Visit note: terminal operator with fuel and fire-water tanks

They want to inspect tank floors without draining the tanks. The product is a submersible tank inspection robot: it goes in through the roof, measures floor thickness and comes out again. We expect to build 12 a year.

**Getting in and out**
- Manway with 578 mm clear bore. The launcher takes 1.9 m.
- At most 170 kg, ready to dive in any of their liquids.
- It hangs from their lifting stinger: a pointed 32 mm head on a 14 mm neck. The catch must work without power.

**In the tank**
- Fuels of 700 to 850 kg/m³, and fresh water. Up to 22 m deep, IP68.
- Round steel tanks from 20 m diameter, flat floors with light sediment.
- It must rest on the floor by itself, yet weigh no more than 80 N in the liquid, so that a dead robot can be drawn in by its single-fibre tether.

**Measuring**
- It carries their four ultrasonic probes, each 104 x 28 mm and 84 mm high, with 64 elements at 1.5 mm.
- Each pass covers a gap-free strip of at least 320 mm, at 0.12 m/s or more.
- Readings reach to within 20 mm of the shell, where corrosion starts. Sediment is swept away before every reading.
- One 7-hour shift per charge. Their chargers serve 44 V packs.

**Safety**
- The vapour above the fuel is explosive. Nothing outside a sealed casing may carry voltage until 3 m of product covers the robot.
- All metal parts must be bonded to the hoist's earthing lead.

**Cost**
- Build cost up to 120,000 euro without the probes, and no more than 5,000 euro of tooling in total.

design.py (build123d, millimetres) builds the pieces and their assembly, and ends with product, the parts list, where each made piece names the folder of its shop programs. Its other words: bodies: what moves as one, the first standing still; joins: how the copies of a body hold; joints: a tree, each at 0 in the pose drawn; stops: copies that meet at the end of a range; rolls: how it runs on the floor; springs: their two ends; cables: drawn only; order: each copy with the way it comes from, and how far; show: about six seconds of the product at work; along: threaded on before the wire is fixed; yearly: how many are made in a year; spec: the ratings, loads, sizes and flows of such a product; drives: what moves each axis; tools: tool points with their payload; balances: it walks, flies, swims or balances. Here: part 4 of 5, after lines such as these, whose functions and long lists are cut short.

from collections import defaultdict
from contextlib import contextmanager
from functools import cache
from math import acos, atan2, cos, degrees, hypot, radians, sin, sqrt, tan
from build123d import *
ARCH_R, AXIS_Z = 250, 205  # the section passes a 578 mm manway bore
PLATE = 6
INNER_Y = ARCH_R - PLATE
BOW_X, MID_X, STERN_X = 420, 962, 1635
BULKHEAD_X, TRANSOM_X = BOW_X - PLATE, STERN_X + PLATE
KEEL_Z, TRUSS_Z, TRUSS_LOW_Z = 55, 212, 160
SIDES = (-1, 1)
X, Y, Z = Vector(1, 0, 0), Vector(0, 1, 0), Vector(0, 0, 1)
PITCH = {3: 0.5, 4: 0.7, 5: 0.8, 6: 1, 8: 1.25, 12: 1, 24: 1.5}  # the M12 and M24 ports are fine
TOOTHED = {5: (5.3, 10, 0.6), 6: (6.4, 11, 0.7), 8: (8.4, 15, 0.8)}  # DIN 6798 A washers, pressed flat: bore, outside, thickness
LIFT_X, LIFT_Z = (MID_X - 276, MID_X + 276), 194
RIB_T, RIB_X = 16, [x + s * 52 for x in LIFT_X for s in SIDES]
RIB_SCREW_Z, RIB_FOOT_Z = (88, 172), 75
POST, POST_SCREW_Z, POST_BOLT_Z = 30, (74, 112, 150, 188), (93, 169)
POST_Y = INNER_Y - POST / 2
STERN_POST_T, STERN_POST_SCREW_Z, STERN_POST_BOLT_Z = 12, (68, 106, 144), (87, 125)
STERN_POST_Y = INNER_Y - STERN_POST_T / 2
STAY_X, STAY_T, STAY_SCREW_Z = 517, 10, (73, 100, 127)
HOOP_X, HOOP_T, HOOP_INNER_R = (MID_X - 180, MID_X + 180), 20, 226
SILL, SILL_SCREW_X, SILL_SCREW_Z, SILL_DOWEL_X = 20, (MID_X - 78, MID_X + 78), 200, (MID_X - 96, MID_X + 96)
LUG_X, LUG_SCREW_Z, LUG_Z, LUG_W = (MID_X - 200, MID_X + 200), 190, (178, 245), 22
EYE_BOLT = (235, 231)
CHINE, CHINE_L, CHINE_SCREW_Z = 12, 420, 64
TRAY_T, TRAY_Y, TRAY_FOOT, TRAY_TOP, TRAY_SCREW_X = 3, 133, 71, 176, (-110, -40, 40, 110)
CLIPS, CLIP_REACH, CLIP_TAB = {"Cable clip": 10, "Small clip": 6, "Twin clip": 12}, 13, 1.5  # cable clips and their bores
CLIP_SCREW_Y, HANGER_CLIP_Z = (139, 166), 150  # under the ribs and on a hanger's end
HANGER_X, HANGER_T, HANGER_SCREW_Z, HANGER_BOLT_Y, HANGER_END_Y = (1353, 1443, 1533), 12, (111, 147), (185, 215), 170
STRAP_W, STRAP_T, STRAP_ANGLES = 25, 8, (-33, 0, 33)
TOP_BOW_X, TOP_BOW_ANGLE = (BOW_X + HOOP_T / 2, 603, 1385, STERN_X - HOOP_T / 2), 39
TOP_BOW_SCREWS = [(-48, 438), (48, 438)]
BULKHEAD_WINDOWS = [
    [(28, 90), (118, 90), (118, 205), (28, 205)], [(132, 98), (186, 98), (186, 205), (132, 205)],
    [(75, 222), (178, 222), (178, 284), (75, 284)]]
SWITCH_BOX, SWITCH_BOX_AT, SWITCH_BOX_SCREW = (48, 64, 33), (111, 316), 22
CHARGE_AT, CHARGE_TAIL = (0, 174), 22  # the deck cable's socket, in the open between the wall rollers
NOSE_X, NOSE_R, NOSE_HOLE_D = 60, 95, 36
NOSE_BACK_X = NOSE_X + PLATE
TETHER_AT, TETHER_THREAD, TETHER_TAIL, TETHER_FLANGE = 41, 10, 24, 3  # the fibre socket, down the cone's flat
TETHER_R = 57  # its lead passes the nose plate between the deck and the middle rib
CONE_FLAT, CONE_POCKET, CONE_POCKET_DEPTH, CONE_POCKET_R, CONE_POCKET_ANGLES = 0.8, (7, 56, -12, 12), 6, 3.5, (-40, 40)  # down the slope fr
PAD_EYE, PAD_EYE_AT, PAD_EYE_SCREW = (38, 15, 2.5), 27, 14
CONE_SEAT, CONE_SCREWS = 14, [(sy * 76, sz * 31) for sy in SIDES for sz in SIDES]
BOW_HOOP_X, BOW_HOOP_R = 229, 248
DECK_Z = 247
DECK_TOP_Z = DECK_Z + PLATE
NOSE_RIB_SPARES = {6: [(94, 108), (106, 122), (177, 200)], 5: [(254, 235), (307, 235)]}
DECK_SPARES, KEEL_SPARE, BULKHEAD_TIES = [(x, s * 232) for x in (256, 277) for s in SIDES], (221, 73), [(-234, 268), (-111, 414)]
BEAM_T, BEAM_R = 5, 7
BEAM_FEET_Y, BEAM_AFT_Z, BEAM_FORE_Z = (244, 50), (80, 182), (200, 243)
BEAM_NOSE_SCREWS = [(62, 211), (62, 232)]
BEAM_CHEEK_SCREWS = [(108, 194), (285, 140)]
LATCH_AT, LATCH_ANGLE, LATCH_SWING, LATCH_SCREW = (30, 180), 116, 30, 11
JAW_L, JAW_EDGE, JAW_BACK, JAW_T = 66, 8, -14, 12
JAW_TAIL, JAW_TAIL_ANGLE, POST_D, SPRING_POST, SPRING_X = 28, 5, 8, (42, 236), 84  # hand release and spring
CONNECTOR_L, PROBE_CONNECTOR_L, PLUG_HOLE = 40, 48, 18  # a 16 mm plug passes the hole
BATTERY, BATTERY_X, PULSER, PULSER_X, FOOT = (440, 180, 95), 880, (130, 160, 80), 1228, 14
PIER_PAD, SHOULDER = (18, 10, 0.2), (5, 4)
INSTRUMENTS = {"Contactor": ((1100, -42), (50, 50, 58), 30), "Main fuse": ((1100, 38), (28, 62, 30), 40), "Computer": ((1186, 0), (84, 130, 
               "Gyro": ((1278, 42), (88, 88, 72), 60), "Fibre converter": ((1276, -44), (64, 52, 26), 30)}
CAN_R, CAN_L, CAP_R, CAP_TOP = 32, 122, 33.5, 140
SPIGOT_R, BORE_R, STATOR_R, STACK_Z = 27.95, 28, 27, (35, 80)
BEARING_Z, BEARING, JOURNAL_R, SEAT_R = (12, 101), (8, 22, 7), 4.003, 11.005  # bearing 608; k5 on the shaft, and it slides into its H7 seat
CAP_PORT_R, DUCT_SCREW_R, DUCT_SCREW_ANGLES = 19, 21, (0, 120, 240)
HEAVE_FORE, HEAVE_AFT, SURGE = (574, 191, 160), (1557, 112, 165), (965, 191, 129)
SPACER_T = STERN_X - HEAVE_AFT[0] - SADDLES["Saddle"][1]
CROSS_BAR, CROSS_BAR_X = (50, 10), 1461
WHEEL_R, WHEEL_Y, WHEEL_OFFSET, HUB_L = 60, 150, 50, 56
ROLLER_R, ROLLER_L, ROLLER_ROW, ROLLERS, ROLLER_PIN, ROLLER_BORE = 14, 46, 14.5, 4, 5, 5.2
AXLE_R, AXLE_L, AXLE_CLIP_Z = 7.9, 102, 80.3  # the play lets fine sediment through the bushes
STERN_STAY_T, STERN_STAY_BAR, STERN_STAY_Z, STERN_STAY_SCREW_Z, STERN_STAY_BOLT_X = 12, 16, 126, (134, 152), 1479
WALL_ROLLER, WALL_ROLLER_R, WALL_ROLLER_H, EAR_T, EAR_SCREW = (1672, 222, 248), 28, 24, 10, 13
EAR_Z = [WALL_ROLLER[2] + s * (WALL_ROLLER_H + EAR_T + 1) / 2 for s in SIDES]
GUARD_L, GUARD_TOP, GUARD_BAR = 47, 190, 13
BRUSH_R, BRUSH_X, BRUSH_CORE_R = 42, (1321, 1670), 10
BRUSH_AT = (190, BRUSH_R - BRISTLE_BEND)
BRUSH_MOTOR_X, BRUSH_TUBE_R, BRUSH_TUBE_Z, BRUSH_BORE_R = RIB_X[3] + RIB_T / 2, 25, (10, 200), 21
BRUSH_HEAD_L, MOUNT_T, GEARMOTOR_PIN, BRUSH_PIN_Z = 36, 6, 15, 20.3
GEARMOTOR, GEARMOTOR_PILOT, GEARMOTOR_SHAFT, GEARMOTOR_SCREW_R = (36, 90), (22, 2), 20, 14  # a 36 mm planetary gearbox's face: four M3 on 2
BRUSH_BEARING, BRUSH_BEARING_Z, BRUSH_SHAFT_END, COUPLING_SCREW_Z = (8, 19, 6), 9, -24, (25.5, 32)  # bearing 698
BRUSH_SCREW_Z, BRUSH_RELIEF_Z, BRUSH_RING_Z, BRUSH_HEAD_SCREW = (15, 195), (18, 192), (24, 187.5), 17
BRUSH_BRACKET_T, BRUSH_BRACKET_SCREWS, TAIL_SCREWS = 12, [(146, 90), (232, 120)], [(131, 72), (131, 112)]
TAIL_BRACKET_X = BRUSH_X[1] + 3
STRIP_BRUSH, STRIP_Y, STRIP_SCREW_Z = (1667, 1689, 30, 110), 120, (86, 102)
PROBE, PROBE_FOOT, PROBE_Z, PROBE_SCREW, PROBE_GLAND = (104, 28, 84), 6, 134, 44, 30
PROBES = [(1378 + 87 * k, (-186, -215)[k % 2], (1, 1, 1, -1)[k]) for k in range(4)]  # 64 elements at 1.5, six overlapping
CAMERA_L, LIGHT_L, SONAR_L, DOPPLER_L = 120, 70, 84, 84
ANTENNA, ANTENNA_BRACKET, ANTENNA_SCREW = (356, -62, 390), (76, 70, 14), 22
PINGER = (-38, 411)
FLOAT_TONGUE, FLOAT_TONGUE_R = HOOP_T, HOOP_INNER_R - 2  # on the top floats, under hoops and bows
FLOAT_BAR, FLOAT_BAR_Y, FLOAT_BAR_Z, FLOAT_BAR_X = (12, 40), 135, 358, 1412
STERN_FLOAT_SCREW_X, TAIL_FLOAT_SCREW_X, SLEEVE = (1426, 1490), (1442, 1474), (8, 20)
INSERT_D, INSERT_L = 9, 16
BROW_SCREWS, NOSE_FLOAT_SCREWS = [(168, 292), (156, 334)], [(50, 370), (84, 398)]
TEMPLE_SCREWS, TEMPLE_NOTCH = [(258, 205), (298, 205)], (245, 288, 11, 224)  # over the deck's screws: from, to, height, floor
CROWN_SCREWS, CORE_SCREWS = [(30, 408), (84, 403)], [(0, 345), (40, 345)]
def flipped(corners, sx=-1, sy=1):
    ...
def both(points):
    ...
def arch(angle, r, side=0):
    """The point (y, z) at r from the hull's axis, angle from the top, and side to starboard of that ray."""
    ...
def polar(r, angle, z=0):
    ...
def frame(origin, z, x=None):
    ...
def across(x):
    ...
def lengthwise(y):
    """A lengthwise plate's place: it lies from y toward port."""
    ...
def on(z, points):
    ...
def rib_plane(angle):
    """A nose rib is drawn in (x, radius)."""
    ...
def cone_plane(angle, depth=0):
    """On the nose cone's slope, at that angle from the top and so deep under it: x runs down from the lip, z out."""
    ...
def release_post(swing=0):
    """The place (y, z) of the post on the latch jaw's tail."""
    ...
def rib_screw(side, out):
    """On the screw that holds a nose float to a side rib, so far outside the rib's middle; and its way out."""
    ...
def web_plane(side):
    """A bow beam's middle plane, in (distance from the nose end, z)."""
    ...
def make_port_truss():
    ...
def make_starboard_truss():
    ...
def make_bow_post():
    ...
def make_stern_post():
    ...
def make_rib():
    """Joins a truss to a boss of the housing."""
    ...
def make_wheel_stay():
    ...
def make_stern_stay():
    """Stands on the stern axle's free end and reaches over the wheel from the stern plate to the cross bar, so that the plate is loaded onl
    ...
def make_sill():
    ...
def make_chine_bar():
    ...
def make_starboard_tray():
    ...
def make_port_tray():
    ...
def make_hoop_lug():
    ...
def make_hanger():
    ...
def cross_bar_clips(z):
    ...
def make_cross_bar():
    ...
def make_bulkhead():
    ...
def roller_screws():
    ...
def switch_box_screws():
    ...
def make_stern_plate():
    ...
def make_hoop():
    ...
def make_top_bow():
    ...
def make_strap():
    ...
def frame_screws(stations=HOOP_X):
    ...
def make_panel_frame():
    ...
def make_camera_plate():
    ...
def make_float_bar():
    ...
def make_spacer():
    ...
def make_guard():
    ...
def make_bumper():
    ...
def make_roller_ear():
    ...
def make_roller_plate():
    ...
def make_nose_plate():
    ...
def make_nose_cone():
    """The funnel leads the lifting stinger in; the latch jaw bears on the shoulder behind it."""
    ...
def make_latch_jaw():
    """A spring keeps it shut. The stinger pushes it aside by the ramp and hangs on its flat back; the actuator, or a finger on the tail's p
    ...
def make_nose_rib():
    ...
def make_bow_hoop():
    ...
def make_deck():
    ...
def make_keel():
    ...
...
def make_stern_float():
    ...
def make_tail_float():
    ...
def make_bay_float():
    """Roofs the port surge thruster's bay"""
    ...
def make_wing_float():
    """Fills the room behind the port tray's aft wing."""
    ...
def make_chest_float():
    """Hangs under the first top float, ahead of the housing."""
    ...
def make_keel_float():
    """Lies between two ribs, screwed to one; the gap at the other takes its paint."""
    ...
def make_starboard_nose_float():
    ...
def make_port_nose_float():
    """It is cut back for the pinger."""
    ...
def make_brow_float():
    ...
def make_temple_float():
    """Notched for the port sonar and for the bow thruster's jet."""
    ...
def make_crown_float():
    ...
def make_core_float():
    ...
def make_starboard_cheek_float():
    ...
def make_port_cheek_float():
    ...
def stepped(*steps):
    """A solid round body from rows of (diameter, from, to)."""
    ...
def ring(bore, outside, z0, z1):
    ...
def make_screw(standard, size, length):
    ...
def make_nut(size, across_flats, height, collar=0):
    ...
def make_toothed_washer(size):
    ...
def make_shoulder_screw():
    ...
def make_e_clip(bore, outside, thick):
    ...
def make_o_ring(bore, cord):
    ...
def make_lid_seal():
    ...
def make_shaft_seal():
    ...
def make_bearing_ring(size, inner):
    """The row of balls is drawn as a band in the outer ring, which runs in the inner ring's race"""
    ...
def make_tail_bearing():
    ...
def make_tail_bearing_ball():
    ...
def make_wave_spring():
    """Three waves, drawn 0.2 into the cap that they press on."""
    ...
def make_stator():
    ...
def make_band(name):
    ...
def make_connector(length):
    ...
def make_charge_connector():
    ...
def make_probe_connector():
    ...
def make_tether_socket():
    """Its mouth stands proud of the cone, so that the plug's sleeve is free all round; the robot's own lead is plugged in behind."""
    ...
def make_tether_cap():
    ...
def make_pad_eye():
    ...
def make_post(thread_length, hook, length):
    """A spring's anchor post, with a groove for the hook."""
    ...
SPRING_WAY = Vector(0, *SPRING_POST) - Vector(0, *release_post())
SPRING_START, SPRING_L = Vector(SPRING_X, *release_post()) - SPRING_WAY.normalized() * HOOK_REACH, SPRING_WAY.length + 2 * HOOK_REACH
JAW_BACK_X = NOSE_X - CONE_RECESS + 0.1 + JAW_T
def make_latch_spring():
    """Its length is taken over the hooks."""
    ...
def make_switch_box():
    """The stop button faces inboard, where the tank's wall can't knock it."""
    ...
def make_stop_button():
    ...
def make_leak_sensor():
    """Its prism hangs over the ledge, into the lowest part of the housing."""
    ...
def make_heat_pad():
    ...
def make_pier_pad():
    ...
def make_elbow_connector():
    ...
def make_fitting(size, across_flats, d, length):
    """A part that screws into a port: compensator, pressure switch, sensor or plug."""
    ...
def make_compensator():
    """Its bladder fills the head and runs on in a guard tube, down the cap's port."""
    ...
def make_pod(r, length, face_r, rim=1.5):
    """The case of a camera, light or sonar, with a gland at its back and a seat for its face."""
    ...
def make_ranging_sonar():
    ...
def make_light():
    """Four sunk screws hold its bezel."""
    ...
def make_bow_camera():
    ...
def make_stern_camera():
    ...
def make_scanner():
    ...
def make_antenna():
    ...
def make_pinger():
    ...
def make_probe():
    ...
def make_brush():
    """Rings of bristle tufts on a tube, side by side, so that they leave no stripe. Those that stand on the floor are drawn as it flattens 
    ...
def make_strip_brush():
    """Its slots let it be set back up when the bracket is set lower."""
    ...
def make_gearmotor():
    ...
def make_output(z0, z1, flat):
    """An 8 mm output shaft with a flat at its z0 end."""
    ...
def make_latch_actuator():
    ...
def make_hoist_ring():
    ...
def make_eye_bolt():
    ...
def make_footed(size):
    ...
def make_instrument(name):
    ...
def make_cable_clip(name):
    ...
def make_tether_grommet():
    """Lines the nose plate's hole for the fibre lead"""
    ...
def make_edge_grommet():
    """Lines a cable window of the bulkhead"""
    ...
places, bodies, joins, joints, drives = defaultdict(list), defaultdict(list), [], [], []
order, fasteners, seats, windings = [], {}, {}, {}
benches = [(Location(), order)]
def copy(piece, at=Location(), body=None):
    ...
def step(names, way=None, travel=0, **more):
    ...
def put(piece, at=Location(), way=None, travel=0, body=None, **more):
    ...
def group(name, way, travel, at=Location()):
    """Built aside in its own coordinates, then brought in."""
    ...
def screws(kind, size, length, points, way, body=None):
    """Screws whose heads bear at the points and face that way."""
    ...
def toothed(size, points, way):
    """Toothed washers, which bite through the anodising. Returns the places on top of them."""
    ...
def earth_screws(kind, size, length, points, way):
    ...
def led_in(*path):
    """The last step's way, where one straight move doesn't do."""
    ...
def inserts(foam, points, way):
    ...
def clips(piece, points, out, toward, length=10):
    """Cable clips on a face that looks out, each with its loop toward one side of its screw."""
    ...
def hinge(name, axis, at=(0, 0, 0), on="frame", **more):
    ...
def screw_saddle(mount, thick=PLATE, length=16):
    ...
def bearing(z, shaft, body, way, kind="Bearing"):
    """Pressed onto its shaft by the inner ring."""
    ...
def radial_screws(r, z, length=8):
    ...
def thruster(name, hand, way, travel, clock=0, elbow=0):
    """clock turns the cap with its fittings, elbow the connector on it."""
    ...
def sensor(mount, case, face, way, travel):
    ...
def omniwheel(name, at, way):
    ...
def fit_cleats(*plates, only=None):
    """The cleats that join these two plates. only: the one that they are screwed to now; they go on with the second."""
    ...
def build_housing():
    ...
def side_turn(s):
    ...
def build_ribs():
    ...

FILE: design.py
def build_brush_motor():
    with group("brush motor", -Z, 80):
        with group("brush drive", X, 10, BRUSH_MOTOR):
            with group("brush head", -Z, 10):
                head = put("Brush head")
                put("Brush O-ring", Pos(0, 0, BRUSH_RING_Z[0]), Z, 20)
                joins.append([put("Shaft seal", frame((0, 0, 7), -Z), -Z, 20), head, "press"])  # its lip faces the liquid
                joins.extend([name, head, "press"] for name in step([copy("Gearmotor pin", Pos(0, s * GEARMOTOR_PIN, BRUSH_HEAD_L - 7)) for s in SIDES], Z, 15))
            with group("brush gearing", Z, 90):
                motor = step([copy("Brush gearmotor"), copy("Brush gearmotor output", body="brush")])
                put("Motor mount", way=-Z, travel=30)
                screws("flush", 3, 12, on(BRUSH_HEAD_L, GEARMOTOR_SCREWS), -Z)
                with group("brush shaft", -Z, 30):
                    bearing(BRUSH_BEARING_Z, put("Brush shaft", body="brush"), "brush", -Z, "Brush bearing")
                screws("set", 4, 4, [(7, 0, z) for z in COUPLING_SCREW_Z], X, "brush")
            put("Brush tube", way=Z, travel=140)
            radial_screws(BRUSH_TUBE_R, BRUSH_SCREW_Z[0])
            with group("brush cap", Z, 30):
                put("Brush cap")
                put("Brush O-ring", Pos(0, 0, BRUSH_RING_Z[1]), -Z, 20)
                put("Bulkhead connector", Pos(0, 0, BRUSH_CAP_PROFILE[-3][1]), Z, 20)
                seats["brush"] = benches[-1][0] * Pos(0, 0, BRUSH_CAP_PROFILE[-3][1] + CONNECTOR_L)
            radial_screws(BRUSH_TUBE_R, BRUSH_SCREW_Z[1])
            hinge("brush", Z)
        put("Brush bracket", across(BRUSH_MOTOR_X), X, 50)
        screws("flush", 4, 20, [(BRUSH_MOTOR * Pos(polar(BRUSH_HEAD_SCREW, a, -BRUSH_BRACKET_T))).position for a in DUCT_SCREW_ANGLES], X)
    screws("cap", 5, 25, [(BRUSH_MOTOR_X + BRUSH_BRACKET_T, *p) for p in BRUSH_BRACKET_SCREWS], X)
    drives.append({"joint": "brush", "by": motor, "rated": 2, "peak": 3, "speed": 1200})  # its bridge stops at 2 A, under the gearbox's 4 N m

def build_brush():
    with group("brush roller", X, 380):
        front = frame((BRUSH_X[0], *BRUSH_AT), X, -Z)
        core, hub = put("Brush", front, body="brush"), put("Brush hub", front, -X, 40, "brush")
        joins.extend([[hub, core, "press"], [put("Brush pin", front * frame((0, -15, BRUSH_PIN_Z), Y), Y, 70, "brush"), hub, "press"]])
        joins.append([put("Brush tail", frame((BRUSH_X[1], *BRUSH_AT), -X), X, 40, "brush"), core, "press"])
    joins.append([put("Coupling pin", Pos(JOINT_X, BRUSH_AT[0], BRUSH_AT[1] - 8), -Z, 25, "brush"), "Brush shaft-1", "press"])
    put("Tail spacer", way=X, travel=40)
    with group("brush tail bearing", X, 30):
        bracket = put("Tail bracket", across(TAIL_BRACKET_X))
        middle = frame((TAIL_BRACKET_X + BRUSH_BRACKET_T / 2, *BRUSH_AT), X)
        joins.append([step([copy("Tail bearing", middle), copy("Tail bearing ball", middle)], -X, 20)[0], bracket, "press"])
    screws("cap", 5, 50, [(TAIL_BRACKET_X + BRUSH_BRACKET_T, *p) for p in TAIL_SCREWS], X)
    put("Strip brush", lengthwise(STRIP_Y), -Y, 40)
    screws("button", 4, 12, [(TAIL_BRACKET_X + BRUSH_BRACKET_T / 2, STRIP_Y - PLATE, z) for z in STRIP_SCREW_Z], -Y)


def build_side(name, s):
    out = Y * s

    def through(size, length, points, earthed=False):
        heads = [(x, s * ARCH_R, z) for x, z in points]
        if earthed:
            heads[:1] = toothed(size, heads[:1], out)
        screws("button", size, length, heads, out)

    def inside(x, depth, z=0):
        return Pos(x, s * (INNER_Y - depth / 2), z) * side_turn(s)

    with group(name + " side", out, 160):
        put(name.title() + " truss", lengthwise(ARCH_R if s > 0 else -INNER_Y))
        put("Bow post", inside(BOW_X + POST / 2, POST), -out, 30)
        through(8, 20, [(BOW_X + POST / 2, z) for z in POST_SCREW_Z], earthed=True)
        put("Stern post", Pos(STERN_X - POST / 2, s * STERN_POST_Y, 0), -out, 30)
        through(8, 16, [(STERN_X - POST / 2, z) for z in STERN_POST_SCREW_Z], earthed=True)
        put("Wheel stay", frame((STAY_X, 0, 0), X * s, out), -out, 30)
        through(5, 16, [(STAY_X, z) for z in STAY_SCREW_Z])
        sill = put("Sill", inside(MID_X, SILL, TRUSS_Z), -out, 30)
        joins.extend([pin, sill, "press"] for pin in step([copy("Float dowel", inside(x, SILL, TRUSS_Z - 12)) for x in SILL_DOWEL_X], Z, 20))
        put("Chine bar", inside(MID_X, CHINE, CHINE_SCREW_Z), -out, 30)
        step([copy("Hoop lug", inside(x, LUG_W)) for x in LUG_X], -out, 30)
        through(5, 16, [(x, SILL_SCREW_Z) for x in SILL_SCREW_X] + [(x, LUG_SCREW_Z) for x in LUG_X] + [(x, CHINE_SCREW_Z) for x in (*LUG_X, *SILL_SCREW_X)])
        hangers = HANGER_X if s < 0 else HANGER_X[1:2]
        step([copy("Hanger", frame((x, 0, 0), X * s, out)) for x in hangers], -out, 30)
        through(5, 16, [(x, z) for x in hangers for z in HANGER_SCREW_Z])
        if s < 0:
            clips("Twin clip", [(HANGER_X[2], -HANGER_END_Y, HANGER_CLIP_Z)], Y, Z, 8)
        step([copy("Hoist ring", frame((x, s * ARCH_R, LIFT_Z), out, X * -s)) for x in LIFT_X], out, 30)
        step([copy("Ring nut", frame((x, s * INNER_Y, LIFT_Z), -out)) for x in LIFT_X], -out, 25)
        heave, surge = [("Right", 0, -90), ("Left", 0, -90)] if s < 0 else [("Left", 120, -30), ("Right", 180, -90)]
        for mount, (hand, clock, elbow) in [(name + " fore heave", heave), (name + " surge", surge)]:
            thruster(mount, hand, -out, 60, clock, elbow)
            screw_saddle(mount)
        put(name.title() + " tray", Pos(MID_X, 0, 0), -Z, 160)
        screws("button", 4, 12, [(MID_X + x, s * (INNER_Y - CHINE / 2), KEEL_Z) for x in TRAY_SCREW_X], -Z)
    through(8, 20, [(x, z) for x in RIB_X for z in RIB_SCREW_Z], earthed=True)


def build_stern():
    with group("probes", -Z, 100):
        put("Probe carrier", Pos(0, 0, PROBE_Z))
        for k, (x, y, way) in enumerate(PROBES, 1):
            put("Probe", Pos(x, y, PROBE_Z) * side_turn(way), -Z, 30)
            seats[f"probe {k}"] = Pos(x + way * PROBE_GLAND, y, PROBE_Z + 14)
        screws("button", 5, 12, [(x + s * PROBE_SCREW, y, PROBE_Z + PLATE) for x, y, _ in PROBES for s in SIDES], Z)
    screws("cap", 5, 25, [(x, -y, TRUSS_LOW_Z) for x in HANGER_X[::2] for y in HANGER_BOLT_Y], Z)
    with group("stern sway mount", Z, 200):
        put("Cross bar", Pos(0, 0, TRUSS_LOW_Z))
        clips("Small clip", cross_bar_clips(TRUSS_LOW_Z), X, -Y)
        thruster("stern sway", "Left", Z, 40, 120, -140)
        screw_saddle("stern sway", CROSS_BAR[1], 20)
    top = TRUSS_LOW_Z + CROSS_BAR[1]
    screws("cap", 5, 35, [(HANGER_X[1], -y, top) for y in HANGER_BOLT_Y], Z)
    screws("cap", 5, 40, [(HANGER_X[1], y, top) for y in HANGER_BOLT_Y], Z)
    step([copy("Lock nut", frame((HANGER_X[1], y, PROBE_Z + PLATE), -Z)) for y in HANGER_BOLT_Y], -Z, 15)
    with group("stern", X, 160):
        put("Stern plate", across(STERN_X))
        place, (width, height, depth) = across(TRANSOM_X) * Pos(SWITCH_BOX_AT), SWITCH_BOX
        step([copy("Switch box", place), copy("Stop button", place * frame((-width / 2, height / 4, depth / 2), -X))], X, 20)
        screws("button", 5, 12, [(STERN_X, *p) for p in switch_box_screws()], -X)
        seats["switch box"] = place * frame((0, 0, -12), -Z)
        put("Charge connector", frame((TRANSOM_X, *CHARGE_AT), X, Y), X, 30)
        seats["charge"] = frame((TRANSOM_X - CHARGE_TAIL, *CHARGE_AT), -X)
        omniwheel("stern wheel", frame((STERN_X, 0, WHEEL_R), -X, -Z), -X)
        put("Stern stay", lengthwise(0), -X, 30)
        screws("button", 6, 20, [(TRANSOM_X, 0, z) for z in STERN_STAY_SCREW_Z], X)
        screws("cap", 6, 25, [(STERN_X - AXLE_L - STERN_STAY_BAR, 0, WHEEL_R)], -X)
        for name, s in zip(("port", "starboard"), SIDES):
            put("Spacer", Pos(STERN_X - SPACER_T, s * HEAVE_AFT[1], HEAVE_AFT[2]), -X, 30)
            thruster(name + " aft heave", ("Left", "Right")[s > 0], -X, 60, *((0, -60) if s < 0 else (120, 130)))
            screw_saddle(name + " aft heave", SPACER_T + PLATE, 45)
            x, y, z = WALL_ROLLER
            with group(name + " wall roller fork", X, 20):
                put("Roller ear", Pos(x, s * y, EAR_Z[0]))
                put("Wall roller", Pos(x, s * y, z), Z, 20, name + " wall roller")
                put("Roller ear", Pos(x, s * y, EAR_Z[1]), Z, 20)
                put("Roller pin", Pos(x, s * y, z + ROLLER_GRIP / 2), Z, 60)
                put("Roller clip", Pos(x, s * y, z - ROLLER_GRIP / 2 - 0.85), -Y, 20)
                hinge(name + " wall roller", Z, (x, s * y, z))
            put("Roller plate", frame((STERN_X - PLATE / 2, 0, 0), X * s, Y * s), -X, 20)
            screws("cap", 5, 20, [(STERN_X - PLATE, s * y, z) for y, z in roller_screws()], -X)
    screws("cap", 6, 25, [(STERN_STAY_BOLT_X, 0, TRUSS_LOW_Z - STERN_STAY_BAR)], -Z)
    step([copy("Guard", Pos(TRANSOM_X, 0, 0) * lengthwise(s * STERN_POST_Y)) for s in SIDES], X, 60)
    screws("cap", 5, 30, [(TRANSOM_X + GUARD_BAR, s * STERN_POST_Y, z) for s in SIDES for z in STERN_POST_BOLT_Z], X)
    build_brush()


def foam(piece, points, out, way, travel, at=Location(), rib=0):
    """A float with its bonded inserts, which open toward out. rib: the side whose nose rib takes one more."""
    with group(piece.lower(), way, travel, at):
        name = put(piece)
        inserts(name, points, out)
        if rib:
            point, aside = rib_screw(rib, -PLATE / 2)
            inserts(name, [point], aside)


def build_bow():
    with group("bulkhead", -X, 140):
        bulkhead = put("Bulkhead", across(BULKHEAD_X))
        across_middle = BULKHEAD_WINDOWS[0][0][0] + BULKHEAD_WINDOWS[0][1][0]
        joins.extend([name, bulkhead, "glue"] for name in step([copy("Edge grommet", Pos(0, y, 0) * across(BOW_X)) for y in (-across_middle, 0)], X, 15))
        for name, s in zip(("port", "starboard"), SIDES):
            omniwheel(name + " wheel", frame((BOW_X, s * WHEEL_Y, WHEEL_R), X, -Z), X)
        sensor("scanning sonar", "Scanning sonar", "Scanner band", X, 60)
        screw_saddle("scanning sonar")
        thruster("bow sway", "Right", -X, 60, 0, -90)
        screw_saddle("bow sway")
        for mount, case, face in [("Doppler log", "Doppler log", "Doppler face"), ("port sonar", "Ranging sonar", "Grey sonar face"), ("starboard sonar", "Ranging sonar", "Sonar face")]:
            sensor(mount, case, face, -X, 60)
            screw_saddle(mount)
        with group("antenna", -X, 120, Pos(ANTENNA)):
            put("Antenna bracket")
            put("Antenna", way=Z, travel=30)
            screws("button", 5, 20, [(0, s * ANTENNA_SCREW, -ANTENNA_BRACKET[2]) for s in SIDES], -Z)
            seats["antenna"] = benches[-1][0] * frame((0, 0, -20), -Z)
        screws("button", 5, 16, [(BOW_X, ANTENNA[1] + s * ANTENNA_SCREW, ANTENNA[2] - ANTENNA_BRACKET[2] / 2) for s in SIDES], X)
        for piece, spots in (("Core float", CORE_SCREWS), ("Crown float", CROWN_SCREWS)):
            foam(piece, [(BULKHEAD_X, *p) for p in spots], X, -X, 60)
            screws("flush", 5, 20, [(BOW_X, *p) for p in spots], X)
    for name, s in zip(("Port", "Starboard"), SIDES):
        put(name + " beam", way=-X, travel=100)
        earth_screws("cap", 8, 25, [(BULKHEAD_X - BEAM_T, s * POST_Y, z) for z in POST_BOLT_Z], -X)
    put("Skid", way=-Z, travel=120)
    fit_cleats("Skid", "Bulkhead")
    for name, s in zip(("Port", "Starboard"), SIDES):
        web = web_plane(s)
        out = web.z_dir * -s
        foam(name + " cheek float", on(-s * BEAM_T / 2, BEAM_CHEEK_SCREWS), Z * s, out, 120, web.location)
        for p in BEAM_CHEEK_SCREWS:
            screws("button", 5, 16, [web.from_local_coords((*p, s * BEAM_T / 2))], -out)
            led_in(out * -60, X * -50, Z * 320)
    with group("upper bow", -X, 400):
        put("Deck", Pos(0, 0, DECK_Z))
        screws("cap", 5, 6, on(DECK_TOP_Z, DECK_SPARES), Z)
        sensor("forward sonar", "Ranging sonar", "Sonar face", Z, 60)
        screw_saddle("forward sonar")
        with group("bow hoop", Z, 120):
            put("Bow hoop", across(BOW_HOOP_X))
            for mount, case, face in [("bow light", "Light", "Light port"), ("bow camera", "Bow camera", "Camera port")]:
                sensor(mount, case, face, X, 60)
                screw_saddle(mount)
            put("Pinger", frame((BOW_HOOP_X, *PINGER), -X), -X, 30)
            screws("button", 5, 12, [(BOW_HOOP_X + PLATE, *PINGER)], X)
        fit_cleats("Deck", "Bow hoop")
        for piece, spots, rib in (("Brow float", flipped(BROW_SCREWS), 0), ("Port nose float", flipped(NOSE_FLOAT_SCREWS), -1), ("Starboard nose float", NOSE_FLOAT_SCREWS, 1)):
            foam(piece, [(BOW_HOOP_X, *p) for p in spots], X, -X, 160, rib=rib)
            screws("flush", 5, 20, [(BOW_HOOP_X + PLATE, *p) for p in spots], X)
        foam("Temple float", on(DECK_TOP_Z, flipped(TEMPLE_SCREWS, 1, -1)), -Z, Z, 60)
        screws("flush", 5, 20, on(DECK_Z, flipped(TEMPLE_SCREWS, 1, -1)), -Z)
    fit_cleats("Deck", "Bulkhead")
    with group("nose", -X, 120):
        plate = put("Nose plate", across(NOSE_X))
        joins.append([put("Tether grommet", frame((NOSE_X, 0, AXIS_Z + TETHER_R), X), -X, 15), plate, "glue"])
        fit_cleats("Keel", "Nose plate", only="Nose plate")
        with group("latch", X, 30, frame((NOSE_BACK_X, *LATCH_AT), X, Y)):
            actuator = step([copy("Latch actuator"), copy("Latch actuator output", Rot(0, 0, LATCH_ANGLE + 90), "latch")])
            seats["latch"] = benches[-1][0] * Pos(0, 0, 76)
            hinge("latch", Z, range=[-LATCH_SWING, 0])
        screws("flush", 4, 12, [(NOSE_X, LATCH_AT[0] + s * LATCH_SCREW, LATCH_AT[1]) for s in SIDES], -X)
        jaw = frame((JAW_BACK_X - JAW_T, *LATCH_AT), X, Y) * Rot(0, 0, LATCH_ANGLE)
        put("Latch jaw", jaw, -X, 20, "latch")
        tip = (jaw * Pos(0, 11, JAW_T / 2)).position
        screws("set", 4, 8, [tip], (tip - (jaw * Pos(0, 0, JAW_T / 2)).position).normalized(), "latch")
        put("Release post", frame((JAW_BACK_X, *release_post()), X), X, 20, "latch")
        put("Spring post", frame((NOSE_BACK_X, *SPRING_POST), X), X, 20)
        put("Latch spring", frame(SPRING_START, SPRING_WAY, X), X, 30)
        with group("nose cone", -X, 60, frame((NOSE_X, 0, AXIS_Z), -X, Y)):
            put("Nose cone")
            flat = cone_plane(0, CONE_FLAT)
            mouth = flat.location * Pos(TETHER_AT, 0)
            step([copy("Tether socket", mouth), copy("Tether cap", mouth * Pos(0, 0, TETHER_FLANGE))], flat.z_dir, 30)
            seats["tether"] = benches[-1][0] * mouth * frame((0, 0, -TETHER_TAIL), -Z)
            for angle in CONE_POCKET_ANGLES:
                floor = cone_plane(angle, CONE_POCKET_DEPTH)
                put("Pad eye", floor.location * Pos(PAD_EYE_AT, 0), floor.z_dir, 20)
                screws("cap", 4, 8, [floor.from_local_coords((PAD_EYE_AT + s * PAD_EYE_SCREW, 0, PAD_EYE[2])) for s in SIDES], floor.z_dir)
        earth_screws("cap", 5, 20, [(NOSE_X - CONE_SEAT, u, AXIS_Z + v) for u, v in CONE_SCREWS], -X)
    drives.append({"joint": "latch", "by": actuator, "rated": 1.5, "peak": 3, "speed": 60})
    for y, z in both(BEAM_NOSE_SCREWS)[::-1]:
        way_in = X * 14, Z * (BEAM_FORE_Z[0] - 8 - z), Y * 5 * y
        seat = toothed(6, [(NOSE_BACK_X + BEAM_T, y, z)], X)
        led_in(*way_in)
        screws("cap", 6, 12, seat, X)
        led_in(*way_in)
    put("Keel", lengthwise(PLATE / 2), -Z, 60)
    screws("button", 6, 8, [(KEEL_SPARE[0], -PLATE / 2, KEEL_SPARE[1])], -Y)
    fit_cleats("Keel", "Skid")
    fit_cleats("Keel", "Nose plate", only="Keel")
    fit_cleats("Deck", "Nose plate")
    for angle in sorted(STRAP_ANGLES, key=abs):
        rib = rib_plane(angle)
        if angle < 0:
            put("Nose rib", rib.location, rib.y_dir, 60)
            continue
        with group("starboard nose rib" if angle else "middle nose rib", rib.y_dir, 60, rib.location):
            put("Nose rib")
            kind, size, length, face, out = ("cap", 5, 6, 0, -Z) if angle else ("button", 6, 8, PLATE, Z)
            screws(kind, size, length, on(face, NOSE_RIB_SPARES[size]), out)
        if angle == 0:  # the side ribs would be in the hand's way
            fit_cleats("Nose rib", "Nose plate")
    for plate in ("Bulkhead", "Bow hoop"):
        fit_cleats("Nose rib", plate)
    for s in SIDES:
        point, out = rib_screw(s, PLATE / 2)
        screws("button", 5, 16, [point], out)


def build_top():
    put("Top bow", across(TOP_BOW_X[0]), Z, 80)
    screws("cap", 5, 20, [(BOW_X + HOOP_T - 5, *p) for p in TOP_BOW_SCREWS], X)
    put("Top bow", frame((TOP_BOW_X[3], 0, 0), -X, -Y), Z, 80)
    with group("bumper", X, 30):
        bumper = put("Bumper", Pos(TRANSOM_X, 0, 0))
        joins.extend([name, bumper, "press"] for name in step([copy("Bumper insert", frame((TRANSOM_X, *p), -X)) for p in TOP_BOW_SCREWS], -X, 15))
    screws("cap", 5, 30, [(STERN_X - HOOP_T + 5, *p) for p in TOP_BOW_SCREWS], -X)
    with group("stern float", Y, 150):
        put("Float bar", Pos(0, FLOAT_BAR_Y, FLOAT_BAR_Z))
        for piece, out, y, spots in (("Stern float", Y, FLOAT_BAR_Y + FLOAT_BAR[0], STERN_FLOAT_SCREW_X), ("Tail float", -Y, FLOAT_BAR_Y, TAIL_FLOAT_SCREW_X)):
            put(piece, way=out, travel=30)
            feet = [Vector(x, y, FLOAT_BAR_Z) for x in spots]
            step([copy("Float sleeve", frame(p, out)) for p in feet], out, 105)
            step([copy("Float washer", frame(p + out * SLEEVE[1], out)) for p in feet], out, 85)
            screws("cap", 5, 30, [p + out * (SLEEVE[1] + 1.2) for p in feet], out)
    screws("button", 5, 16, [(TRANSOM_X, FLOAT_BAR_Y + FLOAT_BAR[0] / 2, FLOAT_BAR_Z + s * 11) for s in SIDES], X)
    step([copy("Hoop", across(x)) for x in HOOP_X], Z, 260)
    for x, s in zip(HOOP_X, SIDES):
        step([copy("Eye bolt", frame((x - s * HOOP_T / 2, *p), X * -s, Z)) for p in both([EYE_BOLT])], X * -s, 40)
    for name, s in zip(("Port", "Starboard"), SIDES):
        step([copy(name + " fore float"), copy(name + " aft float")], Z, 260)
        with group(name.lower() + " middle float", Z, 260, Pos(MID_X, 0, 0) * side_turn(s)):
            middle = put("Middle float")
            joins.append([middle, put("Panel float", way=Y, travel=70), "glue"])
            if s < 0:
                joins.append([middle, put("Bay float", way=-Z, travel=20), "glue"])
        put("Panel frame", Pos(MID_X, 0, AXIS_Z) * side_turn(s), Y * s, 80)
        for point, way in frame_screws():
            screws("button", 4, 10, [(MID_X + point.X, s * point.Y, AXIS_Z + point.Z)], Vector(0, s * way.Y, way.Z))
    for name, s in zip(("Second", "Fourth"), SIDES):  # they slide out from under the hoops, which stay on when the robot is trimmed
        put(name + " top float")
        led_in(X * s * FLOAT_TONGUE, Z * 130)
    with group("first top float", Z, 260):
        joins.append([put("First top float"), put("Chest float", way=-Z, travel=20), "glue"])
    put("Third top float", way=Z, travel=130)
    with group("stern camera bow", Z, 180):
        put("Top bow", frame((TOP_BOW_X[2], 0, 0), -X, -Y))
        with group("stern camera plate", X, 30):
            put("Camera plate", across(TOP_BOW_X[2] + HOOP_T / 2))
            for mount, case, face in [("stern camera", "Stern camera", "Camera port"), ("stern light", "Light", "Light port")]:
                sensor(mount, case, face, X, 60)
                screw_saddle(mount)
        screws("cap", 5, 20, [(TOP_BOW_X[2] - HOOP_T / 2 + 5, *p) for p in TOP_BOW_SCREWS], -X)
    put("Top bow", across(TOP_BOW_X[1]), Z, 80)
    for angle in STRAP_ANGLES:
        out = Vector(0, *arch(angle, 1)) - Z * AXIS_Z
        put("Strap", frame((0, *arch(angle, ARCH_R)), out, X), out, 30)
        screws("flush", 5, 16, [(x, *arch(angle, ARCH_R)) for x in (*TOP_BOW_X, *HOOP_X)], out)


build_housing()
build_ribs()
build_brush_motor()
build_side("port", -1)
build_side("starboard", 1)
build_stern()
build_bow()
build_top()

# ================================================================ Pieces
ALUMINIUM, SHEET_ALUMINIUM, STAINLESS, ACETAL = "aluminium 6061-T6", "aluminium 5052-H32", "stainless steel 316", "acetal (POM)"
BLACK, GREY, PALE, GOLD, ORANGE = "#38393c anodised", "#66676a anodised", "#d2cbc6 anodised", "#b9a678 anodised", "#d68a2c paint"
MADE = {
    (ALUMINIUM, BLACK): ["Port truss", "Starboard truss", "Bow post", "Stern post", "Rib", "Wheel stay", "Sill", "Chine bar", "Hoop lug", "Hanger", "Cross bar", "Bulkhead", "Stern plate", "Hoop", "Top bow", "Strap",
                         "Camera plate", "Float bar", "Spacer", "Guard", "Roller ear", "Nose plate", "Nose cone", "Nose rib", "Bow hoop", "Deck", "Keel", "Cleat", "Antenna bracket", "Motor nose",
                         "Brush tube", "Brush head", "Brush cap", "Brush hub", "Brush bracket", "Tail bracket", "Tail spacer", "Saddle", "Small saddle", "Stern stay"],
    (ALUMINIUM, "aluminium"): ["Motor mount"],
    (ALUMINIUM, GREY): ["Roller plate", "Wheel hub"],
    (ALUMINIUM, PALE): ["Probe carrier"],
    (ALUMINIUM, GOLD): ["Housing tub", "Housing lid", "Motor can", "Motor cap", "Latch jaw"],
    (SHEET_ALUMINIUM, BLACK): ["Panel frame", "Skid", "Port beam", "Starboard beam", "Starboard tray"],
    (SHEET_ALUMINIUM, GREY): ["Port tray"],
    (SHEET_ALUMINIUM, "aluminium"): ["Chassis"],
    (STAINLESS, "stainless steel"): ["Trim weight", "Motor shaft", "Axle", "Roller pin", "Brush tail", "Brush shaft"],
    ("stainless steel 304", "stainless steel"): ["Latch spring"],
    ("stainless steel 420", "stainless steel"): ["Wheel bush"],
    (ACETAL, "#a9abb0 plastic"): ["Wheel roller", "Wall roller"],
    ("PA12", "#2c2c2e plastic"): ["Duct", "Right propeller", "Left propeller"],
    ("PA12", "#6b6e78 plastic"): ["Bumper"],
    ("foam", ORANGE): ["Port fore float", "Starboard fore float", "Port aft float", "Starboard aft float", "Middle float", "Panel float", "First top float", "Second top float", "Third top float", "Fourth top float",
                       "Stern float", "Keel float", "Port nose float", "Starboard nose float", "Brow float", "Temple float", "Crown float", "Core float", "Port cheek float", "Starboard cheek float",
                       "Tail float", "Bay float", "Trim float", "Chest float"],
    ("foam", "#38393c paint"): ["Dark keel float", "Wing float"],
    ("FR4", "green"): ["Drive board", "Power board", "Interlock board"],
}


def thread(d, start, end, male=False, pitch=None):
    return {"male": male, "d": d, "pitch": pitch or PITCH[d], "from": start, "to": end}


def sockets(d, depth, points):
    return [thread(d, (*p, 0), (*p, depth)) for p in points]


def unit(name, finish, material, grams, threads=()):
    return {"bought": name, "finish": finish, "material": material, "grams": grams, "threads": list(threads)}


def standard(name, finish="stainless steel"):
    return {"bought": name, "finish": finish, "material": STAINLESS}


def port_thread(d, length=10):
    return [thread(d, (0, 0, 0), (0, 0, -length), True)]


BLUE, YELLOW, DARK, VIOLET = "#2b2bb4 rubber", "#c9c12a rubber", "#303032 anodised", "#8583e0 plastic"
MOTOR = "frameless brushless motor 54 x 45, 44 V 170 W, 0.12 N m/A, three Hall sensors"
BRUSH_DRIVE = "brushless motor with 19:1 planetary gearbox, 36 mm, 44 V 60 W, Hall sensors"
ACTUATOR = "submersible rotary servo with spur gearing that turns back without power, and position sensor, 12 V 5 W"
SWITCHES = "submersible switch box with latching stop button, gold contacts, 60 V 0.1 A"
FEED_THROUGH = "pressure-proof single-fibre feed-through M12 x 1, a keyed push-pull socket at each end, with cap"
SPHERICAL = "self-aligning polymer spherical bearing 10 x 19 x 9, press fit, ISO 12240 series E"
CAMERA, LIGHT, SONAR = "submersible camera, 12 V 3 W", "submersible LED light, 12 V 10 W", "ranging sonar 500 kHz, 12 V 1 W"
SCANNING, DOPPLER_LOG = "scanning sonar 700 kHz, 12 V 4 W", "Doppler velocity log, 12 V 4 W"
BOUGHT = {
    "Stator": unit(MOTOR, "copper", "steel", 470),
    "Rotor": unit(MOTOR, "nickel", "steel", 180),
    "Bearing inner ring": {"bought": "BEARING 608"},
    "Bearing outer ring": {"bought": "BEARING 608"},
    "Brush bearing inner ring": {"bought": "BEARING 698"},
    "Brush bearing outer ring": {"bought": "BEARING 698"},
    "Bearing spring": {**unit("wave spring for a 22 mm bearing seat, 2.8 free, 60 N at 1.5", "stainless steel", "stainless spring steel 301", 0.4), "flexible": True},
    "Shaft seal": unit("rotary shaft seal 8 x 18 x 7 for 10 bar, FKM", "brown rubber", "rubber FKM", 2),
    "Motor O-ring": {"bought": "ORING 52x2", "material": "rubber FKM"},
    "Brush O-ring": {"bought": "ORING 38x2", "material": "rubber FKM"},
    "Lid seal": unit("O-ring 660 x 3, FKM", "black rubber", "rubber FKM", 27),
    "Drive pin": standard("ISO2338 3x16"),
    "Gearmotor pin": standard("ISO2338 3x12"),
    "Brush pin": standard("ISO2338 4x30"),
    "Saddle dowel": standard("ISO2338 4x20"),
    "Lid dowel": standard("ISO2338 6x20"),
    "Release post": unit("grooved spring anchor post 8 x 38, M5", "stainless steel", STAINLESS, 16, port_thread(5, 10)),
    "Spring post": unit("grooved spring anchor post 8 x 24, M5", "stainless steel", STAINLESS, 10, port_thread(5, PLATE)),
    "Pad eye": unit("pad eye 38 x 15", "stainless steel", STAINLESS, 10),
    "Heat pad": unit("self-adhesive thermal gap pad 14 x 96 x 7.5, 6 W/mK", "grey rubber", "silicone", 28),
    "Wheel pin": unit("dowel pin 5 x 60 with one knurled end, cold-drawn", "stainless steel", STAINLESS, 9),
    "Float dowel": standard("ISO2338 8x24"),
    "Axle nut": standard("ISO7040 M12"),
    "Ring nut": standard("ISO7040 M10"),
    "Lock nut": standard("ISO7040 M5"),
    "Axle clip": standard("DIN6799 12"),
    "Roller clip": standard("DIN6799 6"),
    "Standoff": {"bought": "STANDOFF M3x10"},
    "Bumper insert": {"bought": "INSERT M5x8"},
    "Float sleeve": unit("spacer 8 x 5.3 x 20", "stainless steel", STAINLESS, 4.5),
    **{name: unit(f"cushioned P-clip {d} mm", "black rubber", STAINLESS, d / 2 + 1) for name, d in CLIPS.items()},
    "Edge grommet": unit("edge grommet strip for 6 mm plate, FKM", "black rubber", "rubber FKM", 14),
    "Tether grommet": unit("flanged grommet for an 18 mm hole, FKM", "black rubber", "rubber FKM", 0.8),
    "Float washer": unit("large washer ISO 7093 M5", "stainless steel", STAINLESS, 1.4),
    **{f"Toothed washer M{size}": unit(f"toothed washer DIN 6798 A {bore}", "stainless steel", STAINLESS, grams) for (size, (bore, _, _)), grams in zip(TOOTHED.items(), (0.25, 0.3, 0.7))},
    "Shoulder screw": unit("shoulder screw 5 x 4, M4 x 8", "stainless steel", STAINLESS, 3, [thread(4, (0, 0, -SHOULDER[1]), (0, 0, -SHOULDER[1] - 8), True)]),
    "Wave washer": {"bought": "DIN137 M5"},
    "Pier pad": unit("self-adhesive graphite thermal foil 0.2, cut to 18 x 10", "dark grey plastic", "graphite", 0.1),
    "Tail bearing": unit(SPHERICAL, "black plastic", "PA6-GF30", 2),
    "Tail bearing ball": unit(SPHERICAL, "#d8d0a0 plastic", ACETAL, 1),
    "Coupling pin": unit("heavy coiled spring pin ISO 8748 3 x 16", "stainless steel", "stainless steel 420", 1),
    "Float insert": unit("bonded threaded insert M5 x 16", "stainless steel", STAINLESS, 5, [thread(5, (0, 0, 0), (0, 0, -INSERT_L))]),
    "Band": unit("worm-drive hose clamp 60-80 mm", "stainless steel", STAINLESS, 25),
    "Small band": unit("worm-drive hose clamp 40-60 mm", "stainless steel", STAINLESS, 20),
    "Hoist ring": unit("hoist ring M10, 300 kg", "stainless steel", STAINLESS, 150, [thread(10, (0, 0, 0), (0, 0, -24), True, 1.5)]),
    "Eye bolt": unit("long eye bolt M6 x 34", "stainless steel", STAINLESS, 28, port_thread(6, 34)),
    "Bulkhead connector": unit("wet-mate bulkhead connector M12 x 1 with O-ring and keyed plug, 10 A", BLUE, STAINLESS, 45, port_thread(12, 12)),
    "Elbow connector": unit("wet-mate bulkhead connector M12 x 1 with O-ring and keyed elbow plug, 10 A", BLUE, STAINLESS, 55, port_thread(12, 12)),
    "Probe connector": unit("pressure-proof bulkhead connector M24 x 1.5 with O-ring and keyed plug, 79 contacts", "stainless steel", ALUMINIUM, 110, port_thread(24, 12)),
    "Optical connector": unit("pressure-proof single-fibre bulkhead connector M12 x 1 with O-ring and keyed plug", YELLOW, STAINLESS, 45, port_thread(12, 12)),
    "Tether socket": unit(FEED_THROUGH, "blackened steel", STAINLESS, 25, port_thread(12, TETHER_THREAD)),
    "Tether cap": unit(FEED_THROUGH, "#c9c12a plastic", "PA6", 1),
    "Switch box": unit(SWITCHES, DARK, ALUMINIUM, 240, sockets(5, 10, [(0, s * SWITCH_BOX_SCREW) for s in SIDES])),
    "Stop button": unit(SWITCHES, "#c0281e plastic", "PA6", 6),
    "Leak sensor": unit("optical leak sensor, output on while dry, 12 V 0.2 W", "black plastic", "PA6", 8),
    "Charge connector": unit("wet-mate feed-through M12 x 1, three contacts, a keyed socket at each end, with pressure cap, 10 A", "black rubber", STAINLESS, 45, port_thread(12, PLATE)),
    # Each thruster holds about 90 ml of oil, filled through this port
    "Compensator": unit("oil compensator cartridge M12 x 1, FKM bladder, 7 ml", "stainless steel", STAINLESS, 27, port_thread(12)),
    "Pressure switch": unit("pressure switch M12 x 1, reference sealed at 101 kPa, settable to open at 35 to 55 kPa within 2 and closing at most 4 above that, 60 V 2 A", "stainless steel", STAINLESS, 80, port_thread(12)),
    "Pressure sensor": unit("pressure sensor M12 x 1, 400 kPa, 12 V", "stainless steel", STAINLESS, 80, port_thread(12)),
    "Vacuum plug": unit("vacuum port and relief valve M12 x 1", "stainless steel", STAINLESS, 30, port_thread(12)),
    "Brush": unit("roller brush 84 x 349, soft static-dissipating bristles on an aluminium tube, 20 mm bore", "black plastic", "PA6", 735),
    "Strip brush": unit("lath brush 22 x 110 x 6, slotted, soft static-dissipating bristles glued in", "black plastic", "PA6", 13),
    "Brush gearmotor": unit(BRUSH_DRIVE, "steel", "steel", 520, [thread(3, (*p, GEARMOTOR_Z), (*p, GEARMOTOR_Z + 7)) for p in GEARMOTOR_SCREWS]),
    "Brush gearmotor output": unit(BRUSH_DRIVE, "steel", "stainless steel 420", 12),
    "Latch actuator": unit(ACTUATOR, DARK, ALUMINIUM, 170, sockets(4, 8, [(s * LATCH_SCREW, 0) for s in SIDES])),
    "Latch actuator output": unit(ACTUATOR, "stainless steel", STAINLESS, 9),
    "Bow camera": unit(CAMERA, DARK, ALUMINIUM, 560),
    "Stern camera": unit(CAMERA, PALE, ALUMINIUM, 560),
    "Camera port": unit(CAMERA, "#7fa8a0 glass", "glass", 20),
    "Light": unit(LIGHT, DARK, ALUMINIUM, 190),
    "Light port": unit(LIGHT, "clear", "glass", 7),
    "Ranging sonar": unit(SONAR, GREY, ALUMINIUM, 210),
    "Sonar face": unit(SONAR, VIOLET, "PA6", 5),
    "Grey sonar face": unit(SONAR, "#66676a plastic", "PA6", 5),
    "Scanning sonar": unit(SCANNING, DARK, ALUMINIUM, 300),
    "Scanner band": unit(SCANNING, "#c8c8c8 plastic", "PA6", 2),
    "Doppler log": unit(DOPPLER_LOG, DARK, ALUMINIUM, 380),
    "Doppler face": unit(DOPPLER_LOG, VIOLET, "PA6", 12),
    "Antenna": unit("potted wireless antenna, 2.4 GHz", "#b9b6a8 plastic", "PA6", 300, sockets(5, 10, [(0, s * ANTENNA_SCREW) for s in SIDES])),
    "Pinger": unit("self-contained locator pinger", GREY, ALUMINIUM, 60, sockets(5, 10, [(0, 0)])),
    "Probe": unit("phased-array ultrasonic probe, 10 MHz, 64 elements at 1.5 mm", "#a9a49a anodised", ALUMINIUM, 620, sockets(5, -10, [(s * PROBE_SCREW, 0) for s in SIDES])),
    # 12 x 10 cells of size 21700, 8.4 kg, and 2.1 kg of case, links and board
    "Battery": unit("lithium-ion battery 44 V 2.2 kWh in a footed case, with protection board, CAN charge gauge, thermistors and a fused, diode-blocked charge input", "#2f5f8f plastic", "ABS V0", 10500),
    "Pulser": unit("phased-array pulser and receiver, 256 elements, 12 V 35 W", "aluminium", ALUMINIUM, 1800),
    **{name: unit(sold, finish, material, grams, sockets(4, 8, [(0, s * INSTRUMENTS[name][2] / 2) for s in SIDES])) for name, sold, finish, material, grams in [
        ("Contactor", "sealed contactor 100 A, 48 V 4 W coil with suppressor", "black plastic", "PBT-GF30 V0", 200), ("Main fuse", "fuse 50 A 58 V in holder, with a 0.5 A fused tap", "black plastic", "PBT-GF30 V0", 50),
        ("Computer", "base-cooled computer with power-fail-safe 1 TB store, CAN and five fail-safe RS-485 ports, 12 V 20 W", "aluminium", ALUMINIUM, 650), ("Gyro", "fibre-optic inertial unit, 12 V 8 W", "aluminium", ALUMINIUM, 700),
        ("Fibre converter", "Ethernet switch with fibre port, two powered ports and a relay contact that is set over the link, 12 V 9 W", "aluminium", ALUMINIUM, 120)]},
    **{piece: standard(f"{kind} M{size}x{length}") for piece, (kind, size, length) in fasteners.items()},
}


def copies(piece, shape):
    return [at * shape for at in places[piece]]


if __name__ == "__main__":
    assembly = Compound(children=[
        *copies("Port truss", make_port_truss()),  # Port truss
        *copies("Starboard truss", make_starboard_truss()),  # Starboard truss
        *copies("Bow post", make_bow_post()),  # Bow post
        *copies("Stern post", make_stern_post()),  # Stern post
        *copies("Rib", make_rib()),  # Rib
        *copies("Wheel stay", make_wheel_stay()),  # Wheel stay
        *copies("Stern stay", make_stern_stay()),  # Stern stay
        *copies("Sill", make_sill()),  # Sill
        *copies("Chine bar", make_chine_bar()),  # Chine bar
        *copies("Hoop lug", make_hoop_lug()),  # Hoop lug
        *copies("Hanger", make_hanger()),  # Hanger
        *copies("Cross bar", make_cross_bar()),  # Cross bar
        *copies("Bulkhead", make_bulkhead()),  # Bulkhead
        *copies("Stern plate", make_stern_plate()),  # Stern plate
        *copies("Hoop", make_hoop()),  # Hoop
        *copies("Top bow", make_top_bow()),  # Top bow
        *copies("Strap", make_strap()),  # Strap
        *copies("Camera plate", make_camera_plate()),  # Camera plate
        *copies("Float bar", make_float_bar()),  # Float bar
        *copies("Spacer", make_spacer()),  # Spacer
        *copies("Guard", make_guard()),  # Guard
        *copies("Roller ear", make_roller_ear()),  # Roller ear
        *copies("Nose plate", make_nose_plate()),  # Nose plate
        *copies("Nose cone", make_nose_cone()),  # Nose cone
        *copies("Nose rib", make_nose_rib()),  # Nose rib
        *copies("Bow hoop", make_bow_hoop()),  # Bow hoop
        *copies("Deck", make_deck()),  # Deck
        *copies("Keel", make_keel()),  # Keel
        *copies("Cleat", make_cleat()),  # Cleat
        *copies("Antenna bracket", make_antenna_bracket()),  # Antenna bracket
        *copies("Motor nose", make_motor_nose()),  # Motor nose
        *copies("Brush tube", make_brush_tube()),  # Brush tube
        *copies("Brush head", make_brush_head()),  # Brush head
        *copies("Brush cap", make_brush_cap()),  # Brush cap
        *copies("Brush hub", make_brush_hub()),  # Brush hub
        *copies("Brush bracket", make_brush_bracket()),  # Brush bracket
        *copies("Tail bracket", make_tail_bracket()),  # Tail bracket
        *copies("Tail spacer", make_tail_spacer()),  # Tail spacer
        *copies("Roller plate", make_roller_plate()),  # Roller plate

        *copies("Probe carrier", make_probe_carrier()),  # Probe carrier
        *copies("Housing tub", make_housing_tub()),  # Housing tub
        *copies("Housing lid", make_housing_lid()),  # Housing lid
        *copies("Motor can", make_motor_can()),  # Motor can
        *copies("Motor cap", make_motor_cap()),  # Motor cap
        *copies("Latch jaw", make_latch_jaw()),  # Latch jaw
        *copies("Panel frame", make_panel_frame()),  # Panel frame
        *copies("Skid", make_skid()),  # Skid
        *copies("Port beam", make_port_beam()),  # Port beam
        *copies("Starboard beam", make_starboard_beam()),  # Starboard beam
        *copies("Starboard tray", make_starboard_tray()),  # Starboard tray
        *copies("Port tray", make_port_tray()),  # Port tray
        *copies("Chassis", make_chassis()),  # Chassis
        *copies("Trim weight", make_trim_weight()),  # Trim weight
        *copies("Motor shaft", make_motor_shaft()),  # Motor shaft
        *copies("Axle", make_axle()),  # Axle
        *copies("Roller pin", make_roller_pin()),  # Roller pin
        *copies("Brush tail", make_brush_tail()),  # Brush tail
        *copies("Brush shaft", make_brush_shaft()),  # Brush shaft
        *copies("Motor mount", make_motor_mount()),  # Motor mount
        *copies("Latch spring", make_latch_spring()),  # Latch spring
        *copies("Saddle", make_saddle()),  # Saddle
        *copies("Small saddle", make_small_saddle()),  # Small saddle
        *copies("Wheel bush", make_wheel_bush()),  # Wheel bush
        *copies("Wheel roller", make_wheel_roller()),  # Wheel roller
        *copies("Wall roller", make_wall_roller()),  # Wall roller
        *copies("Duct", make_duct()),  # Duct
        *copies("Right propeller", make_right_propeller()),  # Right propeller
        *copies("Left propeller", make_left_propeller()),  # Left propeller
        *copies("Wheel hub", make_wheel_hub()),  # Wheel hub
        *copies("Bumper", make_bumper()),  # Bumper
        *copies("Port fore float", make_port_fore_float()),  # Port fore float
        *copies("Starboard fore float", make_starboard_fore_float()),  # Starboard fore float
        *copies("Port aft float", make_port_aft_float()),  # Port aft float
        *copies("Starboard aft float", make_starboard_aft_float()),  # Starboard aft float
        *copies("Middle float", make_middle_float()),  # Middle float
        *copies("Panel float", make_panel_float()),  # Panel float
        *copies("First top float", make_first_top_float()),  # First top float
        *copies("Second top float", make_second_top_float()),  # Second top float
        *copies("Third top float", make_third_top_float()),  # Third top float
        *copies("Fourth top float", make_fourth_top_float()),  # Fourth top float
        *copies("Stern float", make_stern_float()),  # Stern float
        *copies("Keel float", make_keel_float()),  # Keel float
        *copies("Port nose float", make_port_nose_float()),  # Port nose float
        *copies("Starboard nose float", make_starboard_nose_float()),  # Starboard nose float
        *copies("Brow float", make_brow_float()),  # Brow float
        *copies("Temple float", make_temple_float()),  # Temple float
        *copies("Crown float", make_crown_float()),  # Crown float
        *copies("Core float", make_core_float()),  # Core float
        *copies("Port cheek float", make_port_cheek_float()),  # Port cheek float
        *copies("Starboard cheek float", make_starboard_cheek_float()),  # Starboard cheek float
        *copies("Tail float", make_tail_float()),  # Tail float
        *copies("Bay float", make_bay_float()),  # Bay float
        *copies("Trim float", make_trim_float()),  # Trim float
        *copies("Chest float", make_chest_float()),  # Chest float
        *copies("Wing float", make_wing_float()),  # Wing float
        *copies("Dark keel float", make_keel_float()),  # Dark keel float
        *copies("Drive board", make_drive_board()),  # Drive board
        *copies("Power board", make_power_board()),  # Power board
        *copies("Interlock board", make_interlock_board()),  # Interlock board
        *copies("Stator", make_stator()),  # Stator
        *copies("Rotor", ring(12.04, 29, *STACK_Z)),  # Rotor
        *copies("Bearing inner ring", make_bearing_ring(BEARING, True)),  # Bearing inner ring
        *copies("Bearing outer ring", make_bearing_ring(BEARING, False)),  # Bearing outer ring
        *copies("Brush bearing inner ring", make_bearing_ring(BRUSH_BEARING, True)),  # Brush bearing inner ring
        *copies("Brush bearing outer ring", make_bearing_ring(BRUSH_BEARING, False)),  # Brush bearing outer ring
        *copies("Bearing spring", make_wave_spring()),  # Bearing spring
        *copies("Shaft seal", make_shaft_seal()),  # Shaft seal
        *copies("Motor O-ring", make_o_ring(52, 2)),  # Motor O-ring
        *copies("Brush O-ring", make_o_ring(38, 2)),  # Brush O-ring
        *copies("Lid seal", make_lid_seal()),  # Lid seal
        *copies("Drive pin", stepped((3, 0, 16))),  # Drive pin
        *copies("Gearmotor pin", stepped((3, 0, 12))),  # Gearmotor pin
        *copies("Brush pin", stepped((4, 0, 30))),  # Brush pin
        *copies("Saddle dowel", stepped((4, 0, 20))),  # Saddle dowel
        *copies("Lid dowel", stepped((6, 0, 20))),  # Lid dowel
        *copies("Release post", make_post(10, SPRING_X - JAW_BACK_X, 38)),  # Release post
        *copies("Spring post", make_post(PLATE, SPRING_X - NOSE_BACK_X, 24)),  # Spring post
        *copies("Pad eye", make_pad_eye()),  # Pad eye
        *copies("Wheel pin", stepped((ROLLER_PIN, 0, 54), (ROLLER_PIN + 0.06, 54, 60))),  # Wheel pin
        *copies("Float dowel", stepped((8, 0, 24))),  # Float dowel
        *copies("Axle nut", make_nut(12, 18, 10.8, 3.6)),  # Axle nut
        *copies("Ring nut", make_nut(10, 16, 8.4, 3)),  # Ring nut
        *copies("Lock nut", make_nut(5, 8, 4.7, 1.5)),  # Lock nut
        *copies("Axle clip", make_e_clip(12, 23, 1.3)),  # Axle clip
        *copies("Roller clip", make_e_clip(6, 12, 0.7)),  # Roller clip
        *copies("Standoff", ring(3, 4.2, 0, 10)),  # Standoff
        *copies("Bumper insert", ring(5, 6, -8, 0)),  # Bumper insert
        *copies("Float sleeve", ring(5.3, SLEEVE[0], 0, SLEEVE[1])),  # Float sleeve
        *copies("Cable clip", make_cable_clip("Cable clip")),  # Cable clip
        *copies("Small clip", make_cable_clip("Small clip")),  # Small clip
        *copies("Twin clip", make_cable_clip("Twin clip")),  # Twin clip
        *copies("Edge grommet", make_edge_grommet()),  # Edge grommet
        *copies("Tether grommet", make_tether_grommet()),  # Tether grommet
        *copies("Float washer", ring(5.3, 15, 0, 1.2)),  # Float washer
        *copies("Toothed washer M5", make_toothed_washer(5)),  # Toothed washer M5
        *copies("Toothed washer M6", make_toothed_washer(6)),  # Toothed washer M6
        *copies("Toothed washer M8", make_toothed_washer(8)),  # Toothed washer M8
        *copies("Shoulder screw", make_shoulder_screw()),  # Shoulder screw
        *copies("Wave washer", ring(5.3, 10, 0, 0.5)),  # Wave washer
        *copies("Pier pad", make_pier_pad()),  # Pier pad
        *copies("Tail bearing", make_tail_bearing()),  # Tail bearing
        *copies("Tail bearing ball", make_tail_bearing_ball()),  # Tail bearing ball
        *copies("Coupling pin", stepped((3.08, 0, 16))),  # Coupling pin
        *copies("Float insert", ring(5, INSERT_D, -INSERT_L, 0)),  # Float insert
        *copies("Heat pad", make_heat_pad()),  # Heat pad
        *copies("Band", make_band("Saddle")),  # Band
        *copies("Small band", make_band("Small saddle")),  # Small band
        *copies("Hoist ring", make_hoist_ring()),  # Hoist ring
        *copies("Eye bolt", make_eye_bolt()),  # Eye bolt
        *copies("Bulkhead connector", make_connector(CONNECTOR_L)),  # Bulkhead connector
        *copies("Elbow connector", make_elbow_connector()),  # Elbow connector
        *copies("Charge connector", make_charge_connector()),  # Charge connector
        *copies("Probe connector", make_probe_connector()),  # Probe connector
        *copies("Optical connector", make_connector(CONNECTOR_L)),  # Optical connector
        *copies("Tether socket", make_tether_socket()),  # Tether socket
        *copies("Tether cap", make_tether_cap()),  # Tether cap
        *copies("Switch box", make_switch_box()),  # Switch box
        *copies("Stop button", make_stop_button()),  # Stop button
        *copies("Leak sensor", make_leak_sensor()),  # Leak sensor
        *copies("Compensator", make_compensator()),  # Compensator
        *copies("Pressure switch", make_fitting(12, 19, 18, 34)),  # Pressure switch
        *copies("Pressure sensor", make_fitting(12, 19, 18, 46)),  # Pressure sensor
        *copies("Vacuum plug", make_fitting(12, 17, 14, 14)),  # Vacuum plug
        *copies("Strip brush", make_strip_brush()),  # Strip brush
        *copies("Brush", make_brush()),  # Brush
        *copies("Brush gearmotor", make_gearmotor()),  # Brush gearmotor
        *copies("Brush gearmotor output", make_output(GEARMOTOR_Z - GEARMOTOR_SHAFT, GEARMOTOR_Z + 10, 14)),  # Brush gearmotor output
        *copies("Latch actuator", make_latch_actuator()),  # Latch actuator
        *copies("Latch actuator output", make_output(-18.5, 10, 12)),  # Latch actuator output
        *copies("Bow camera", make_bow_camera()),  # Bow camera
        *copies("Stern camera", make_stern_camera()),  # Stern camera
        *copies("Camera port", stepped((54, CAMERA_L - 4, CAMERA_L - 1))),  # Camera port
        *copies("Light", make_light()),  # Light
        *copies("Light port", stepped((30, LIGHT_L - 4, LIGHT_L - 1))),  # Light port
        *copies("Ranging sonar", make_ranging_sonar()),  # Ranging sonar
        *copies("Sonar face", stepped((34, SONAR_L - 4, SONAR_L))),  # Sonar face
        *copies("Grey sonar face", stepped((34, SONAR_L - 4, SONAR_L))),  # Grey sonar face
        *copies("Scanning sonar", make_scanner()),  # Scanning sonar
        *copies("Scanner band", ring(50, 51, 52, 62)),  # Scanner band
        *copies("Doppler log", make_pod(CAN_R, DOPPLER_L, 28, -0.5)),  # Doppler log
        *copies("Doppler face", stepped((56, DOPPLER_L - 4, DOPPLER_L))),  # Doppler face
        *copies("Antenna", make_antenna()),  # Antenna
        *copies("Pinger", make_pinger()),  # Pinger
        *copies("Probe", make_probe()),  # Probe
        *copies("Battery", make_footed(BATTERY)),  # Battery
        *copies("Pulser", make_footed(PULSER)),  # Pulser
        *copies("Contactor", make_instrument("Contactor")),  # Contactor
        *copies("Main fuse", make_instrument("Main fuse")),  # Main fuse
        *copies("Computer", make_instrument("Computer")),  # Computer
        *copies("Gyro", make_instrument("Gyro")),  # Gyro
        *copies("Fibre converter", make_instrument("Fibre converter")),  # Fibre converter
        *copies("Flush screw M3x12", make_screw("ISO10642", 3, 12)),  # Flush screw M3x12
        *copies("Flush screw M4x12", make_screw("ISO10642", 4, 12)),  # Flush screw M4x12
        *copies("Flush screw M4x20", make_screw("ISO10642", 4, 20)),  # Flush screw M4x20
        *copies("Flush screw M5x16", make_screw("ISO10642", 5, 16)),  # Flush screw M5x16
        *copies("Flush screw M5x20", make_screw("ISO10642", 5, 20)),  # Flush screw M5x20
